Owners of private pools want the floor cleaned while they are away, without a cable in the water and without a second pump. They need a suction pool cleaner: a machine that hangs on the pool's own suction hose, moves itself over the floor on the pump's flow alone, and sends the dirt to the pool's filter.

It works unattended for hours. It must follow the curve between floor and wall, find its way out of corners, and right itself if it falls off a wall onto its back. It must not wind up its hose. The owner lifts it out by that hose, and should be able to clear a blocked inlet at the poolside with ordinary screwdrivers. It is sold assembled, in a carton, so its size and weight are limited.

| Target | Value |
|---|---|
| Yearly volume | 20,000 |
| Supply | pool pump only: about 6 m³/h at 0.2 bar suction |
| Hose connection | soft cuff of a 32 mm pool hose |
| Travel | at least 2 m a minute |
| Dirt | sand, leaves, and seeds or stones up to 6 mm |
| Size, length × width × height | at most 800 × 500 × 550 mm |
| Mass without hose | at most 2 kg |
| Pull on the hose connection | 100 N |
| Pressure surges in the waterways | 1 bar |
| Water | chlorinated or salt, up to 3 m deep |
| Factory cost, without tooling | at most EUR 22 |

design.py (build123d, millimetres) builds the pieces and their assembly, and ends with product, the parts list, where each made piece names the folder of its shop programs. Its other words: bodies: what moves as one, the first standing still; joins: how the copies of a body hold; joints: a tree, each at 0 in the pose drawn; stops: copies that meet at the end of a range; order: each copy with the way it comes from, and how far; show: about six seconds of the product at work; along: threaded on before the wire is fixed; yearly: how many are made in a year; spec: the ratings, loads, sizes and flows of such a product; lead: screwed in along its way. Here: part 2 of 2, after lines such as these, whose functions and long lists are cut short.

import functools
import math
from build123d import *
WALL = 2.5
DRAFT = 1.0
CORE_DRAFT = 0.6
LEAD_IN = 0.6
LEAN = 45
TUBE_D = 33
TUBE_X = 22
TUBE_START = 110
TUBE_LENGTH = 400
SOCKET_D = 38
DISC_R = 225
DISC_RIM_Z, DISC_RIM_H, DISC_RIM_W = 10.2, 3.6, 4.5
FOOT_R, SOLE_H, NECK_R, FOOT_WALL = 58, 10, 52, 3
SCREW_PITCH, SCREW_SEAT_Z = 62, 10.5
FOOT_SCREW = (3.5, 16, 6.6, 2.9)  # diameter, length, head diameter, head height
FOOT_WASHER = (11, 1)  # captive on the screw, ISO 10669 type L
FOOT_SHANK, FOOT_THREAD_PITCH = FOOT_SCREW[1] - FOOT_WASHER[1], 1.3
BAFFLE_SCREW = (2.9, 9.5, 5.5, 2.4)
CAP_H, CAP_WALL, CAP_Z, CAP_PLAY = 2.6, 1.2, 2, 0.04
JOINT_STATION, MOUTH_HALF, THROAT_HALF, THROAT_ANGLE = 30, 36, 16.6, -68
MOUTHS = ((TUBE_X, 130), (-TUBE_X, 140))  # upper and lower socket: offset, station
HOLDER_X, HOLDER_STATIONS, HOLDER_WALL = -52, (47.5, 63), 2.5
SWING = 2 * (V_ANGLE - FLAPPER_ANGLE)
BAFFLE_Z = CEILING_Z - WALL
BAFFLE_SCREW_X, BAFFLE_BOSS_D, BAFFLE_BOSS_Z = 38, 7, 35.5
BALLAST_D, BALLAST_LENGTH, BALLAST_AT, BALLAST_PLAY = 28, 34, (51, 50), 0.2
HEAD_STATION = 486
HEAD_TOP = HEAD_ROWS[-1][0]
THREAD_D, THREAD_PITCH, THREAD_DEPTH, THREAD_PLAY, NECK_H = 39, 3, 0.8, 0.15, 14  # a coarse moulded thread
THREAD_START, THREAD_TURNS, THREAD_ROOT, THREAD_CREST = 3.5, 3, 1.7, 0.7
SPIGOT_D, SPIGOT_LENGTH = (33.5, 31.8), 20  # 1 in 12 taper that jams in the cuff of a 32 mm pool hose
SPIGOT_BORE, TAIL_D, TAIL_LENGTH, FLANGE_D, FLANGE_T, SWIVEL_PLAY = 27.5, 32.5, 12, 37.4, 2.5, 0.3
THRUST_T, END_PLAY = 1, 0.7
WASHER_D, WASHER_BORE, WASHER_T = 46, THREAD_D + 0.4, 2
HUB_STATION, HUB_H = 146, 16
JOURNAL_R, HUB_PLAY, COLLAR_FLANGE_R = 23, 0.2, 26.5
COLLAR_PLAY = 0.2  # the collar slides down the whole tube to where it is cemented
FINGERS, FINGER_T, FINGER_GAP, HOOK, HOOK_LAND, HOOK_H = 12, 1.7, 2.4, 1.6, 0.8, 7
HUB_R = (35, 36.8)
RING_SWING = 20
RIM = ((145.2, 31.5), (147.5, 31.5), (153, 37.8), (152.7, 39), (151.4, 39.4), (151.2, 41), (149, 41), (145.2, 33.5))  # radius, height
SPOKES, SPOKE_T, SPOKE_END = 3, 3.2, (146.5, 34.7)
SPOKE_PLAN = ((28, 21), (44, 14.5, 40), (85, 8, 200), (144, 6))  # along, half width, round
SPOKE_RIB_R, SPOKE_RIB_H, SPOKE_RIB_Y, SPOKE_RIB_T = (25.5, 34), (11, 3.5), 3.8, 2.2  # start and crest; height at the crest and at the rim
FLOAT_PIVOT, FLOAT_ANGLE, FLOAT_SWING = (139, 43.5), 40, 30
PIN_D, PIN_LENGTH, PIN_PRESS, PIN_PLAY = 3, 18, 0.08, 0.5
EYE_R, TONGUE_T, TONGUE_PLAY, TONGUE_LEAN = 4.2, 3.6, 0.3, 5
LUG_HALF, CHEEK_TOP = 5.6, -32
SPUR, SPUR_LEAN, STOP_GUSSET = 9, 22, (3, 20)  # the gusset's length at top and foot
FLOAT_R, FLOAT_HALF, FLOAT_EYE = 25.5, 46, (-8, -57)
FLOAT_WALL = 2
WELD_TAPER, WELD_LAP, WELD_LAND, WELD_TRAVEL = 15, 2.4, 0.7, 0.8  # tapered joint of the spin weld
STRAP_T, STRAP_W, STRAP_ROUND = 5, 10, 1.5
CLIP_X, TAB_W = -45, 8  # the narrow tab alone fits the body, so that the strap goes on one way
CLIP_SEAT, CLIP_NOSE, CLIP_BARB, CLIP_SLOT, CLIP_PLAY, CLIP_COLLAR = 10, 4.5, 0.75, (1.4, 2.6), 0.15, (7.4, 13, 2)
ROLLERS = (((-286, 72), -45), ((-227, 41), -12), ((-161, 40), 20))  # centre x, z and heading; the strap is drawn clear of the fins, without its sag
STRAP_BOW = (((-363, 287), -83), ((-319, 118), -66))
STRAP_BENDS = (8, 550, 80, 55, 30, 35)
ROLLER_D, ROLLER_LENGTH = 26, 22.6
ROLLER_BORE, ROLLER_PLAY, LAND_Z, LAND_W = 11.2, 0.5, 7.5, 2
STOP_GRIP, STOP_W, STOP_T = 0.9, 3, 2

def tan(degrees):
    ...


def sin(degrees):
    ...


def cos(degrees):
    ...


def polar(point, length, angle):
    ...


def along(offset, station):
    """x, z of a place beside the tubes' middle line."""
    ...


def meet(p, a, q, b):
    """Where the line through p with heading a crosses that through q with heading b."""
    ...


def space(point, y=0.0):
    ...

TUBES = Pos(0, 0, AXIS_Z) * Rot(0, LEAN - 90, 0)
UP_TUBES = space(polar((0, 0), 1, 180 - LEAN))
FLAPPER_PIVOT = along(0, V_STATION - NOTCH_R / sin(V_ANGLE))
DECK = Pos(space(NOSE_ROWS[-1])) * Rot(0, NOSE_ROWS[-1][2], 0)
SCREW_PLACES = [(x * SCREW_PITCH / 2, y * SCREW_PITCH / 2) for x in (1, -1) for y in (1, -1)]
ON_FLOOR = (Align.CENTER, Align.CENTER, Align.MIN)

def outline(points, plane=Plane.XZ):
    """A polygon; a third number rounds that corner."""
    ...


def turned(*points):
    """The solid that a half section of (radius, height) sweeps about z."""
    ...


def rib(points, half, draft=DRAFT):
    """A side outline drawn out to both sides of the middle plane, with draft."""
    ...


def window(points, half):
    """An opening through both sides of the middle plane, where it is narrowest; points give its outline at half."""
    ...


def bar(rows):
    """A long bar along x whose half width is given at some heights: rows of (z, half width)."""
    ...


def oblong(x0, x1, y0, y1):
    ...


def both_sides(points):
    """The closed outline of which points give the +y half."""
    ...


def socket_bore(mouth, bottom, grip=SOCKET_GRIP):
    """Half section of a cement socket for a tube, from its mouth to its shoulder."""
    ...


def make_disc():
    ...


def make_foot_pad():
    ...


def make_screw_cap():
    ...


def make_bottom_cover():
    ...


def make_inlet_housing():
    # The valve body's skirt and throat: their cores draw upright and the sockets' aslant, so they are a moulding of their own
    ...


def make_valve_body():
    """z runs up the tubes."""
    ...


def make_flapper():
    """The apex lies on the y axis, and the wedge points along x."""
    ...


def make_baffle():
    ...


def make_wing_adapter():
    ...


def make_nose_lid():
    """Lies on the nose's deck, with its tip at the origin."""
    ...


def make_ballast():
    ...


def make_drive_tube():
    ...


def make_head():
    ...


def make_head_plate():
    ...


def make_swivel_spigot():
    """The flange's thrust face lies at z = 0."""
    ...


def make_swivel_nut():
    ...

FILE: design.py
def washer(d, bore, thickness):
    with BuildPart() as part:
        Cylinder(d / 2, thickness, align=ON_FLOOR)
        Hole(bore / 2)
    return part.part


def make_nut_washer():
    return washer(WASHER_D, WASHER_BORE, WASHER_T)


def make_thrust_washer():
    return washer(FLANGE_D, TAIL_D + SWIVEL_PLAY, THRUST_T)


def finger_gaps():
    """The slits that part the collar's journal into springy fingers."""
    top = HUB_H + HUB_PLAY + HOOK_H + 1
    with BuildPart() as gaps:
        with BuildSketch(Plane.XY.offset(top)):
            with PolarLocations(JOURNAL_R, FINGERS, 180 / FINGERS):
                Rectangle(2 * (FINGER_T + HOOK), FINGER_GAP + top * tan(CORE_DRAFT))
        extrude(amount=top - 0.5, dir=(0, 0, -1), taper=CORE_DRAFT)
    return gaps.part


def make_ring_collar():
    """The ring's hub presses the fingers in on their long ramps, and then lies under their square hooks."""
    low, under, inner = MOUTHS[0][1] - HUB_STATION, -HUB_PLAY - WALL, JOURNAL_R - FINGER_T
    neck, top = HUB_H + HUB_PLAY, HUB_H + HUB_PLAY + HOOK_H
    with BuildPart() as collar:
        revolve(outline([*socket_bore(low, 0, grip=-COLLAR_PLAY), (inner - 0.2, 0, 1), (inner + 0.1, top), (JOURNAL_R - 0.3, top), (JOURNAL_R + HOOK, neck + HOOK_LAND), (JOURNAL_R + HOOK, neck),
                         (JOURNAL_R, neck), (JOURNAL_R, 0), (COLLAR_FLANGE_R, -0.25), (COLLAR_FLANGE_R, under + 0.5), (SOCKET_D / 2 + 0.5, under), (SOCKET_D / 2 + 0.5, low)]), Axis.Z)
        add(finger_gaps(), mode=Mode.SUBTRACT)
    return collar.part


def spoke_top(r):
    return HUB_H + (SPOKE_END[1] - HUB_H) * (r - HUB_R[1]) / (SPOKE_END[0] - HUB_R[1])


def make_deflector_ring():
    bore, skirt = JOURNAL_R + HUB_PLAY, HUB_R[0] - WALL
    with BuildPart() as spokes:
        with BuildSketch():
            with PolarLocations(0, SPOKES):
                add(outline(both_sides([*SPOKE_PLAN, (SPOKE_END[0] + 1, 2 * SPOKE_PLAN[-1][1])]), Plane.XY))
        extrude(amount=2 * SPOKE_END[1])
        add(turned((HUB_R[0], HUB_H - SPOKE_T), (SPOKE_END[0], SPOKE_END[1] - SPOKE_T + 0.3), SPOKE_END, (HUB_R[1], HUB_H), (HUB_R[0], HUB_H)), mode=Mode.INTERSECT)
    with BuildPart() as stiffener:
        (start, crest), end = SPOKE_RIB_R, SPOKE_END[0] + 0.5
        top = spoke_top(crest) + SPOKE_RIB_H[0]
        add(rib([(start, HUB_H - 1), (HUB_R[1], HUB_H - 1), (end, SPOKE_END[1] - 1), (end + 1, SPOKE_END[1] + SPOKE_RIB_H[1]), (crest, top, 6)], SPOKE_RIB_T, 0))
        add(bar([(HUB_H - 2, SPOKE_RIB_T / 2 + 0.1), (SPOKE_END[1] + 5, SPOKE_RIB_T / 2 - 0.15)]), mode=Mode.INTERSECT)
        # a web under the rib ties the hub's two walls together
        extrude(outline(oblong(bore + 1.5, skirt + 1, -SPOKE_RIB_T / 2, SPOKE_RIB_T / 2), Plane.XY.offset(HUB_H - 1)), HUB_H - 3, (0, 0, -1), taper=CORE_DRAFT)
    with BuildPart() as lug:
        x, z = FLOAT_PIVOT
        foot, inner, outer = spoke_top(x - 2 * EYE_R) - 1, TONGUE_T / 2 + TONGUE_PLAY, LUG_HALF
        with BuildSketch(Plane.XZ):
            with BuildLine():
                back, front = polar(FLOAT_PIVOT, EYE_R, 160), polar(FLOAT_PIVOT, EYE_R, 5)
                ThreePointArc(back, (x, z + EYE_R), front)
                Polyline(back, meet(back, 70, (0, foot), 0), meet(front, 95, (0, foot + 2), 0), front)
            make_face()
        extrude(amount=2 * outer, both=True)
        lean = (z + EYE_R - foot) * tan(CORE_DRAFT)
        extrude(outline([(inner - lean, foot), (outer + lean / 2, foot), (outer - lean / 2, z + EYE_R), (inner, z + EYE_R)], Plane.YZ), 2 * x, both=True, mode=Mode.INTERSECT)
    with BuildPart() as ring:
        add(turned((bore + LEAD_IN, 0), (bore + WALL, 0), (bore + WALL + 0.2, HUB_H - WALL), (skirt - 0.2, HUB_H - WALL), (skirt, 0), (HUB_R[0] - 0.2, 0), (HUB_R[0], HUB_H / 2),
                   (HUB_R[1] - 0.2, HUB_H / 2), (HUB_R[1], HUB_H), (bore, HUB_H), (bore + HUB_H * tan(CORE_DRAFT), 2 * LEAD_IN)))
        add(spokes.part)
        add(turned(*RIM))
        with PolarLocations(0, SPOKES):
            with Locations((0, SPOKE_RIB_Y), (0, -SPOKE_RIB_Y)):
                add(stiffener.part)
        # the hub is open toward the lower tube, whose flanks end the swing
        gap = RING_SWING + math.degrees(math.asin(TUBE_D / (4 * TUBE_X)))
        throat = TUBE_D / 2 + TONGUE_PLAY
        opening = both_sides([(0, throat), (-throat / tan(gap), throat), polar((0, 0), 3 * TUBE_X, 180 - gap)])
        with BuildSketch(Plane.XY.offset(-1)):
            add(outline(opening, Plane.XY))
            offset(amount=HUB_H * tan(CORE_DRAFT) + 0.05, kind=Kind.INTERSECTION)
        extrude(amount=HUB_H + 6, dir=(0, 0, 1), taper=CORE_DRAFT, mode=Mode.SUBTRACT)
        add([lug.part, mirror(lug.part, Plane.XZ, mode=Mode.PRIVATE)])
        # a gusset behind the lugs catches the float's tongue early, so that the float keeps the lever that rolls the cleaner off its back
        flank = FLOAT_ANGLE + FLOAT_SWING + SPUR_LEAN
        near, far = (polar(polar(FLOAT_PIVOT, EYE_R + 0.03, flank + 90), run, flank) for run in (SPUR / 2, SPUR - 1))
        crown, toe = (far[0] - length for length in STOP_GUSSET)
        with BuildPart():
            add(rib([near, far, (crown, far[1]), (toe, spoke_top(toe) - 1), (near[0] + 0.5, spoke_top(near[0]) - 1)], WALL, 0))
            add(bar([(spoke_top(toe) - 2, WALL / 2), (far[1] + 1, WALL / 2 - 0.3)]), mode=Mode.INTERSECT)
        # its face spans the gap between the lugs
        with BuildPart():
            base = spoke_top(near[0]) - 1.5
            add(rib([near, far, (far[0] - WALL, far[1]), (far[0] - WALL - 0.5, base), (near[0] + 0.5, base)], LUG_HALF, 0))
            add(bar([(base, SPOKE_RIB_Y - 0.5), (far[1] + 1, SPOKE_RIB_Y - 0.8)]), mode=Mode.INTERSECT)
        with Locations(Pos(space(FLOAT_PIVOT)) * Rot(90, 0, 0)):
            Cylinder((PIN_D - PIN_PRESS) / 2, 2 * PIN_LENGTH, mode=Mode.SUBTRACT)
    return ring.part


FLOAT_ON_RING = Pos(space(FLOAT_PIVOT)) * Rot(0, 90 - FLOAT_ANGLE, 0) * Pos(-space(FLOAT_EYE))


def egg_half(inset, way):
    """Half of the float's ovoid, above (1) or below (-1) its seam."""
    with BuildPart() as part:
        with BuildSketch(Plane.XZ):
            Ellipse(FLOAT_R - inset, FLOAT_HALF - inset)
            Polygon(*oblong(0, FLOAT_R, *sorted((0, way * FLOAT_HALF))), align=None, mode=Mode.INTERSECT)
        revolve(axis=Axis.Z)
    return part.part


def weld_cone(z):
    """A point of the taper on which the float's cap is spun until both faces melt."""
    return FLOAT_R - WELD_LAND - z * tan(WELD_TAPER), z


def make_float_cup():
    heel = (FLOAT_ON_RING.inverse() * Pos(space(RIM[-2]))).position
    back = polar(FLOAT_EYE, EYE_R, 180 + TONGUE_LEAN)
    top, low = 8 - FLOAT_HALF, FLOAT_EYE[1] - EYE_R
    # the tongue's eye turns clear of the gusset, which only the spur's face meets
    nape, chin, front = (polar(FLOAT_EYE, EYE_R - TONGUE_PLAY, angle) for angle in (180 + SPUR_LEAN, -110, -55))
    knee, spur = (polar(polar(FLOAT_EYE, EYE_R, 180 + SPUR_LEAN), run, 90 + SPUR_LEAN) for run in (SPUR / 2, SPUR))
    # a cheek outside each lug takes the knocks from the side
    with BuildPart() as cheek:
        with BuildSketch(Plane.XZ):
            with BuildLine():
                toe = polar(FLOAT_EYE, EYE_R, -17)
                ThreePointArc(back, polar(FLOAT_EYE, EYE_R, -90), toe)
                Polyline(toe, meet(toe, 73, (0, CHEEK_TOP), 0), meet(back, 90 + TONGUE_LEAN, (0, CHEEK_TOP), 0), back)
            make_face()
        extrude(amount=PIN_LENGTH, both=True)
        inner, outer, lean = LUG_HALF + 1.5 * TONGUE_PLAY, PIN_LENGTH / 2, (CHEEK_TOP - low) * tan(CORE_DRAFT)
        extrude(outline([(inner, low), (outer, low), (outer + lean, CHEEK_TOP), (inner - lean, CHEEK_TOP)], Plane.YZ), FLOAT_R, both=True, mode=Mode.INTERSECT)
    with BuildPart() as cup:
        # the tongue's heel rests on the ring's rim, and its spur meets the gusset
        with BuildSketch(Plane.XZ):
            with BuildLine():
                ThreePointArc(nape, chin, front)
                Polyline(front, (heel.X - 0.03, heel.Z), (heel.X + 1.5, top), meet(spur, 90 + DRAFT, (0, top + 3), 0), spur, knee, nape)
            make_face()
        extrude(amount=TONGUE_T, both=True)
        add(bar([(low, TONGUE_T / 2 - 0.05), (0, TONGUE_T / 2 - 0.05 - low * tan(CORE_DRAFT))]), mode=Mode.INTERSECT)
        add([cheek.part, mirror(cheek.part, Plane.XZ, mode=Mode.PRIVATE)])
        with Locations(Pos(space(FLOAT_EYE)) * Rot(90, 0, 0)):
            Cylinder((PIN_D + PIN_PLAY) / 2, 2 * PIN_LENGTH, mode=Mode.SUBTRACT)
        add(egg_half(0, -1))
        add(egg_half(FLOAT_WALL, -1), mode=Mode.SUBTRACT)
        split(bisect_by=Plane.XY.offset(-WELD_TRAVEL), keep=Keep.BOTTOM)
        inside = FLOAT_R - FLOAT_WALL
        add(turned((inside, -WELD_TRAVEL), (inside + 0.05, WELD_LAP), weld_cone(WELD_LAP), weld_cone(-WELD_TRAVEL)))
    return cup.part


def make_float_cap():
    with BuildPart() as cap:
        add(egg_half(0, 1))
        add(egg_half(FLOAT_WALL, 1), mode=Mode.SUBTRACT)
        add(turned((0, 0), weld_cone(0), weld_cone(3 * WELD_LAP), (0, 3 * WELD_LAP)), mode=Mode.SUBTRACT)
    return cap.part


def roller_place(centre, heading):
    """z runs along the strap."""
    return Pos(space(centre)) * Rot(0, 90 - heading, 0)


def strap_section(half):
    """The band's section, thickest on the mould's parting."""
    t = STRAP_T / 2
    edge = t - half * tan(2 * DRAFT)
    return [(t, 0), (edge, half, STRAP_ROUND), (-edge, half, STRAP_ROUND), (-t, 0), (-edge, -half, STRAP_ROUND), (edge, -half, STRAP_ROUND)]


def make_bumper_strap():
    start, end = along(CLIP_X, HEAD_STATION + CLIP_SEAT + 1), along(HOLDER_X, HOLDER_STATIONS[1] + 1)
    straights = [(start, -LEAN), *STRAP_BOW, *ROLLERS, (end, -LEAN)]
    with BuildLine(Plane.XZ) as path:
        here = start
        for (p, a), (q, b), radius in zip(straights, straights[1:], STRAP_BENDS):
            corner, run = meet(p, a, q, b), radius * tan(abs(b - a) / 2)
            Line(here, polar(corner, -run, a))
            here = polar(corner, run, b)
            TangentArc(polar(corner, -run, a), here, tangent=(cos(a), sin(a)))
        Line(here, end)
    t, w, bore = STRAP_T / 2, STRAP_W / 2, ROLLER_BORE / 2
    clip, tab = TUBES * Pos(CLIP_X, 0, HEAD_STATION), TUBES * Pos(HOLDER_X, 0, HOLDER_STATIONS[1]) * Rot(0, 180, 0)
    # The strap keeps its section through each roller, which turns on two round lands between low stops that it is pushed over
    with BuildPart() as seat:
        land = bore - ROLLER_PLAY / 2
        with Locations((0, 0, LAND_Z), (0, 0, -LAND_Z)):
            add(turned((0, -LAND_W), (t - 1, -LAND_W), (land, -LAND_W / 2), (land, LAND_W / 2), (t - 1, LAND_W), (0, LAND_W)))
        end, top = (ROLLER_LENGTH + ROLLER_PLAY) / 2, bore + STOP_GRIP
        stop = [(end - STOP_GRIP, w - 1), (end + STOP_GRIP / 2, top), (end + STOP_W / 2, top), (end + STOP_W + STOP_GRIP, w - 1)]
        with BuildSketch(Plane.YZ):
            add([outline([(y, side * z) for z, y in both_sides(stop)], Plane.XY) for side in (1, -1)])
        extrude(amount=STOP_T / 2, both=True)
    with BuildPart() as strap:
        sweep(outline(strap_section(w), Plane(clip).offset(CLIP_SEAT + 1)), path.wire())
        with Locations(*[roller_place(*roller) for roller in ROLLERS]):
            add(seat.part)
        extrude(outline(strap_section(TAB_W / 2), Plane(tab).offset(-1)), CLIP_SEAT + 2, -UP_TUBES)
        # Each end is split and barbed, with a ramp by which a hand pulls it out. Suction draws the upper collar onto its hole in the head.
        hook, tip = CLIP_SEAT + 0.5, CLIP_SEAT + CLIP_NOSE
        barbs = both_sides([(CLIP_SEAT - 0.1, t - 0.2), (hook, t + CLIP_BARB), (hook + 0.6, t + CLIP_BARB), (tip, t - 0.3)])
        slot = both_sides([(WALL, CLIP_SLOT[0] / 2), (tip + 1, CLIP_SLOT[1] / 2)])
        for place, half, collar in ((clip, w, CLIP_COLLAR[1] / 2), (tab, TAB_W / 2, TAB_W / 2)):
            with Locations(place):
                add(rib([(y, z) for z, y in barbs], half, CORE_DRAFT))
                add(rib(oblong(-CLIP_COLLAR[0] / 2, CLIP_COLLAR[0] / 2, -CLIP_COLLAR[2], 0), collar))
                add(window([(y, z) for z, y in slot], w + 1), mode=Mode.SUBTRACT)
    return strap.part


def make_roller():
    """A bead along z, of the foot's elastomer, so that it stretches over the strap's stops."""
    bore, half = ROLLER_BORE / 2, ROLLER_LENGTH / 2
    mouth = bore + half * tan(CORE_DRAFT)
    with BuildPart() as roller:
        Sphere(ROLLER_D / 2)
        Box(ROLLER_D, ROLLER_D, ROLLER_LENGTH, mode=Mode.INTERSECT)
        add(turned((0, -half), (mouth, -half), (bore, 0), (mouth, half), (0, half)), mode=Mode.SUBTRACT)
    return roller.part


def tapping_screw(d, length, head_d, head_h):
    with BuildPart() as screw:
        revolve(outline([(0, -length), (0.1 * d, -length), (d / 2, 0.8 * d - length), (d / 2, 0), (head_d / 2, 0), (head_d / 2, 0.58 * head_h), (0.34 * head_d, head_h), (0, head_h)]), Axis.Z)
        with BuildSketch(Plane.XY.offset(head_h)):
            Rectangle(d, d / 4)
            Rectangle(d / 4, d)
        extrude(amount=-0.6 * head_h, mode=Mode.SUBTRACT)
    return screw.part


def make_foot_screw():
    """The face of its captive washer lies at z = 0."""
    d, thickness = FOOT_WASHER
    with BuildPart() as screw:
        Cylinder(d / 2, thickness, align=ON_FLOOR)
        with Locations((0, 0, thickness)):
            add(tapping_screw(*FOOT_SCREW))
    return screw.part


def make_baffle_screw():
    return tapping_screw(*BAFFLE_SCREW)


def make_float_pin():
    with BuildPart() as pin:
        Cylinder(PIN_D / 2, PIN_LENGTH, align=ON_FLOOR)
        chamfer(pin.edges().filter_by(GeomType.CIRCLE), 0.3)
        # three grooves in the middle half; the ridges beside them, 3.25 across, bite into the lugs and are not drawn
        with BuildSketch(Plane.XY.offset(PIN_LENGTH / 4)):
            with PolarLocations(PIN_D / 2, 3):
                Rectangle(0.4, 0.4, rotation=45)
        extrude(amount=PIN_LENGTH / 2, mode=Mode.SUBTRACT)
    return pin.part


HEAD_AT = TUBES * Pos(0, 0, HEAD_STATION)
COLLAR_AT = TUBES * Pos(TUBE_X, 0, HUB_STATION)
RING_AT = COLLAR_AT * Rot(0, 0, -RING_SWING)
PIN_AT = RING_AT * Pos(space(FLOAT_PIVOT)) * Rot(90, 0, 0)
SPIGOT_AT = HEAD_AT * Pos(0, 0, HEAD_TOP + NECK_H + THRUST_T)

if __name__ == "__main__":
    tube, foot_screw, screw_cap, roller = make_drive_tube(), make_foot_screw(), make_screw_cap(), make_roller()
    assembly = Compound(children=[
        Location() * make_inlet_housing(),  # Inlet housing-1
        TUBES * make_valve_body(),  # Valve body-1
        Pos(space(FLAPPER_PIVOT)) * Rot(0, LEAN + SWING / 2, 0) * make_flapper(),  # Flapper-1
        Location() * make_baffle(),  # Baffle-1
        Pos(BAFFLE_SCREW_X, 0, BAFFLE_Z) * Rot(180, 0, 0) * make_baffle_screw(),  # Baffle screw-1
        Location() * make_bottom_cover(),  # Bottom cover-1
        Location() * make_disc(),  # Disc-1
        Location() * make_foot_pad(),  # Foot pad-1
        *[Pos(x, y, SCREW_SEAT_Z) * Rot(180, 0, 0) * foot_screw for x, y in SCREW_PLACES],  # Foot screw
        *[Pos(x, y, CAP_Z) * screw_cap for x, y in SCREW_PLACES],  # Screw cap
        Location() * make_wing_adapter(),  # Wing adapter-1
        Pos(space(BALLAST_AT)) * Rot(90, 0, 0) * make_ballast(),  # Ballast-1
        DECK * make_nose_lid(),  # Nose lid-1
        *[TUBES * Pos(x, 0, TUBE_START) * tube for x, _ in MOUTHS],  # Drive tube
        HEAD_AT * make_head_plate(),  # Head plate-1
        HEAD_AT * make_head(),  # Head-1
        HEAD_AT * Pos(0, 0, HEAD_TOP) * make_nut_washer(),  # Nut washer-1
        SPIGOT_AT * Pos(0, 0, -THRUST_T) * make_thrust_washer(),  # Thrust washer-1
        SPIGOT_AT * make_swivel_spigot(),  # Swivel spigot-1
        HEAD_AT * Pos(0, 0, HEAD_TOP + WASHER_T) * make_swivel_nut(),  # Swivel nut-1
        COLLAR_AT * make_ring_collar(),  # Ring collar-1
        RING_AT * make_deflector_ring(),  # Deflector ring-1
        RING_AT * FLOAT_ON_RING * make_float_cup(),  # Float cup-1
        RING_AT * FLOAT_ON_RING * make_float_cap(),  # Float cap-1
        PIN_AT * Pos(0, 0, -PIN_LENGTH / 2) * make_float_pin(),  # Float pin-1
        Location() * make_bumper_strap(),  # Bumper strap-1
        *[roller_place(*place) * roller for place in ROLLERS],  # Roller
    ])


def made(name, material, finish, **more):
    return {name: {"folder": name.lower().replace(" ", "_"), "material": material, "finish": finish, **more}}


def hinge(name, on, place, **more):
    """A hinge about the z axis of place."""
    return {"name": name, "type": "hinge", "on": on, "moves": name, "at": list(place.position), "axis": list(Plane(place).z_dir), **more}


def nut_thread(male, start, turns):
    """The moulded thread between head and nut, from start up z."""
    return [{"male": male, "d": THREAD_D, "pitch": THREAD_PITCH, "from": [0, 0, start], "to": [0, 0, start + turns * THREAD_PITCH]}]


BLACK, GREY, SILVER, LIGHT, WHITE = "#121213 plastic", "#7d7f80 plastic", "#9c9ea0 plastic", "#b6b7b8 plastic", "#eeeeec plastic"
UP, BELOW = list(UP_TUBES), [0, 0, -1]
FLOAT_UP = list(Plane(RING_AT * FLOAT_ON_RING).z_dir)
BEADS = [f"Roller-{k + 1}" for k in range(len(ROLLERS))]
FOUR = range(1, len(SCREW_PLACES) + 1)

# No electrics: the pool's pump is the only supply, and its switch is the stop. The hose is the pool's and is left out, like the loose clip for its cuff.
product = {
    "name": "Twin-tube suction pool cleaner",
    "yearly": 20000,
    "pieces": {
        **made("Inlet housing", "ABS", BLACK),
        **made("Valve body", "ABS", BLACK),
        **made("Flapper", "PP", WHITE),
        **made("Baffle", "ABS", BLACK),
        **made("Bottom cover", "ABS", LIGHT),
        **made("Disc", "TPU", GREY),
        **made("Foot pad", "TPU", LIGHT),
        **made("Screw cap", "TPU", LIGHT),
        **made("Wing adapter", "ABS", BLACK),
        **made("Ballast", "stainless steel 316", "stainless steel"),
        **made("Nose lid", "ABS", BLACK),
        **made("Drive tube", "PVC", WHITE),
        **made("Head plate", "ABS", BLACK),
        **made("Head", "ABS", BLACK, threads=nut_thread(True, HEAD_TOP + THREAD_START, THREAD_TURNS)),
        **made("Nut washer", "PP", WHITE),
        **made("Thrust washer", "HDPE", WHITE),
        **made("Swivel spigot", "PP", BLACK),
        **made("Swivel nut", "PP", BLACK, threads=nut_thread(False, THREAD_START, THREAD_TURNS - 1)),
        **made("Ring collar", "ABS", SILVER),
        **made("Deflector ring", "PP", SILVER),
        **made("Float cup", "PP", LIGHT),
        **made("Float cap", "PP", LIGHT),
        **made("Bumper strap", "HDPE", BLACK),
        **made("Roller", "TPU", BLACK),
        "Foot screw": {"bought": "tapping screw with captive washer ISO 10510 ST3.5 x 16, washer type L, A4", "material": "stainless steel 316", "finish": "stainless steel", "grams": 2,
                       "threads": [{"male": True, "d": FOOT_SCREW[0], "pitch": -FOOT_THREAD_PITCH, "from": [0, 0, 0], "to": [0, 0, -FOOT_SHANK]}]},
        "Baffle screw": {"bought": "TAPPING 2.9x9.5", "material": "stainless steel 316", "finish": "stainless steel"},
        "Float pin": {"bought": "grooved pin ISO 8743 3 x 18, A4", "material": "stainless steel 316", "finish": "stainless steel", "grams": 1},
    },
    "bodies": {
        "frame": ["Inlet housing-1"],
        "flapper": ["Flapper-1"],
        "disc": ["Disc-1"],
        "swivel": ["Swivel spigot-1"],
        "ring": ["Deflector ring-1", "Float pin-1"],
        "float": ["Float cup-1", "Float cap-1"],
        **{f"roller {k + 1}": [bead] for k, bead in enumerate(BEADS)},
    },
    "joins": [
        # "glue" is solvent cement for ABS and PVC
        *[[f"Drive tube-{k}", other, "glue"] for k in (1, 2) for other in ("Valve body-1", "Head plate-1")],
        ["Valve body-1", "Inlet housing-1", "glue"],
        ["Head-1", "Head plate-1", "glue"],
        ["Ring collar-1", "Drive tube-1", "glue"],
        ["Deflector ring-1", "Ring collar-1", "snap"],
        ["Nose lid-1", "Wing adapter-1", "glue"],
        ["Wing adapter-1", "Inlet housing-1", "snap"],
        *[["Bumper strap-1", other, "snap"] for other in ("Valve body-1", "Head plate-1")],
        *[[f"Screw cap-{k}", "Foot pad-1", "snap"] for k in FOUR],
        ["Float pin-1", "Deflector ring-1", "press"],
        # a spin weld; the halves are drawn as their tapers meet, and the melt then closes the seam by WELD_TRAVEL
        ["Float cup-1", "Float cap-1", "weld"],
    ],
    "joints": [
        # the flapper has no pin: it rocks loose in its notch, over the baffle's keepers
        hinge("flapper", "frame", Pos(space(FLAPPER_PIVOT)) * Rot(90, 0, 0), range=[0, SWING], holds_by="load"),
        hinge("disc", "frame", Pos(0, 0, DISC_RIM_Z + DISC_RIM_H / 2)),
        hinge("swivel", "frame", SPIGOT_AT),
        hinge("ring", "frame", RING_AT * Pos(0, 0, HUB_H / 2), range=[0, 2 * RING_SWING], holds_by="load"),
        hinge("float", "ring", PIN_AT, range=[0, FLOAT_SWING], holds_by="load"),
        *[hinge(f"roller {k + 1}", "frame", roller_place(*roller)) for k, roller in enumerate(ROLLERS)],
    ],
    "stops": [
        *[{"joint": "flapper", "at": at, "between": ["Flapper-1", "Valve body-1"]} for at in (0, SWING)],
        *[{"joint": "ring", "at": at, "between": ["Deflector ring-1", "Drive tube-2"]} for at in (0, 2 * RING_SWING)],
        *[{"joint": "float", "at": at, "between": ["Float cup-1", "Deflector ring-1"]} for at in (0, FLOAT_SWING)],
    ],
    "order": [
        {"put": ["Inlet housing-1"]},
        {"put": ["Valve body-1"], "from": UP, "travel": 20},
        {"put": ["Flapper-1"], "from": list(space(polar((0, 0), 1, THROAT_ANGLE))), "travel": 110},
        {"put": ["Baffle-1"], "from": BELOW, "travel": 50},
        {"put": ["Baffle screw-1"], "from": BELOW, "travel": 25},
        {"put": ["Bottom cover-1"], "from": BELOW, "travel": 20},
        {"put": ["Disc-1"], "from": BELOW, "travel": 30},
        {"put": ["Foot pad-1"], "from": BELOW, "travel": 20},
        {"put": [f"Foot screw-{k}" for k in FOUR], "from": BELOW, "travel": 30},
        {"put": [f"Screw cap-{k}" for k in FOUR], "from": BELOW, "travel": 10},
        {"put": ["Drive tube-1", "Drive tube-2"], "from": UP, "travel": 40},
        {"put": ["Ring collar-1"], "from": UP, "travel": TUBE_LENGTH},
        {"group": "float", "steps": [{"put": ["Float cup-1"]}, {"put": ["Float cap-1"], "from": FLOAT_UP, "travel": 10}]},
        {"group": "ring", "steps": [
            {"put": ["Deflector ring-1"]},
            {"put": ["@float"], "from": UP, "travel": 30},
            {"put": ["Float pin-1"], "from": list(Plane(PIN_AT).z_dir), "travel": 25}]},
        {"put": ["@ring"], "from": UP, "travel": TUBE_LENGTH},
        {"group": "strap", "steps": [
            {"put": ["Bumper strap-1"]},
            {"put": BEADS, "along": "Bumper strap-1"}]},
        {"put": ["@strap"], "path": [list(UP_TUBES * 20), [0, -180, 0]]},
        {"group": "head", "steps": [
            {"put": ["Head plate-1"]},
            {"put": ["Head-1"], "from": UP, "travel": 30},
            {"put": ["Nut washer-1", "Thrust washer-1"], "from": UP, "travel": 20},
            {"put": ["Swivel spigot-1"], "from": UP, "travel": 20},
            {"put": ["Swivel nut-1"], "path": [list(UP_TUBES * 4 * THREAD_PITCH), list(UP_TUBES * 35)], "lead": THREAD_PITCH, "at": list(HEAD_AT.position)}]},
        {"put": ["@head"], "from": UP, "travel": 40},
        {"group": "wings", "steps": [
            {"put": ["Wing adapter-1"]},
            {"put": ["Ballast-1"], "from": [0, 0, 1], "travel": 60},
            {"put": ["Nose lid-1"], "from": list(Plane(DECK).z_dir), "travel": 20}]},
        {"put": ["@wings"], "from": [1, 0, 0], "travel": 160},
    ],
    "show": [
        {"move": {"flapper": SWING * (beat % 2), "disc": 5 * beat, "swivel": 22.5 * beat, "ring": RING_SWING * (1 - cos(22.5 * beat)),
                  "float": FLOAT_SWING / 3 * (1 - cos(22.5 * beat)), **{f"roller {k + 1}": 45 * beat for k in range(len(ROLLERS))}}, "seconds": 0.4, "steady": True}
        for beat in range(1, 17)
    ],
    "spec": {
        "size": [None, 2 * DISC_R, None],
        "grams": 1700,
        # about 6 m3/h through either tube; the 0.2 bar is suction
        "flows": [{"of": "water", "bar": 0.2, "in": [0, 0, SOLE_H], "out": list((SPIGOT_AT * Pos(0, 0, SPIGOT_LENGTH)).position), "open": {"flapper": seat}, "bore": 18}
                  for seat in (0, SWING)],
        # pulled off the floor by its hose, which the two tubes carry and not the bowed strap; water hammer in a tube
        "loads": [{"on": "Swivel spigot-1", "newtons": 100, "way": UP}, {"in": "Drive tube-1", "bar": 1}],
    },
}
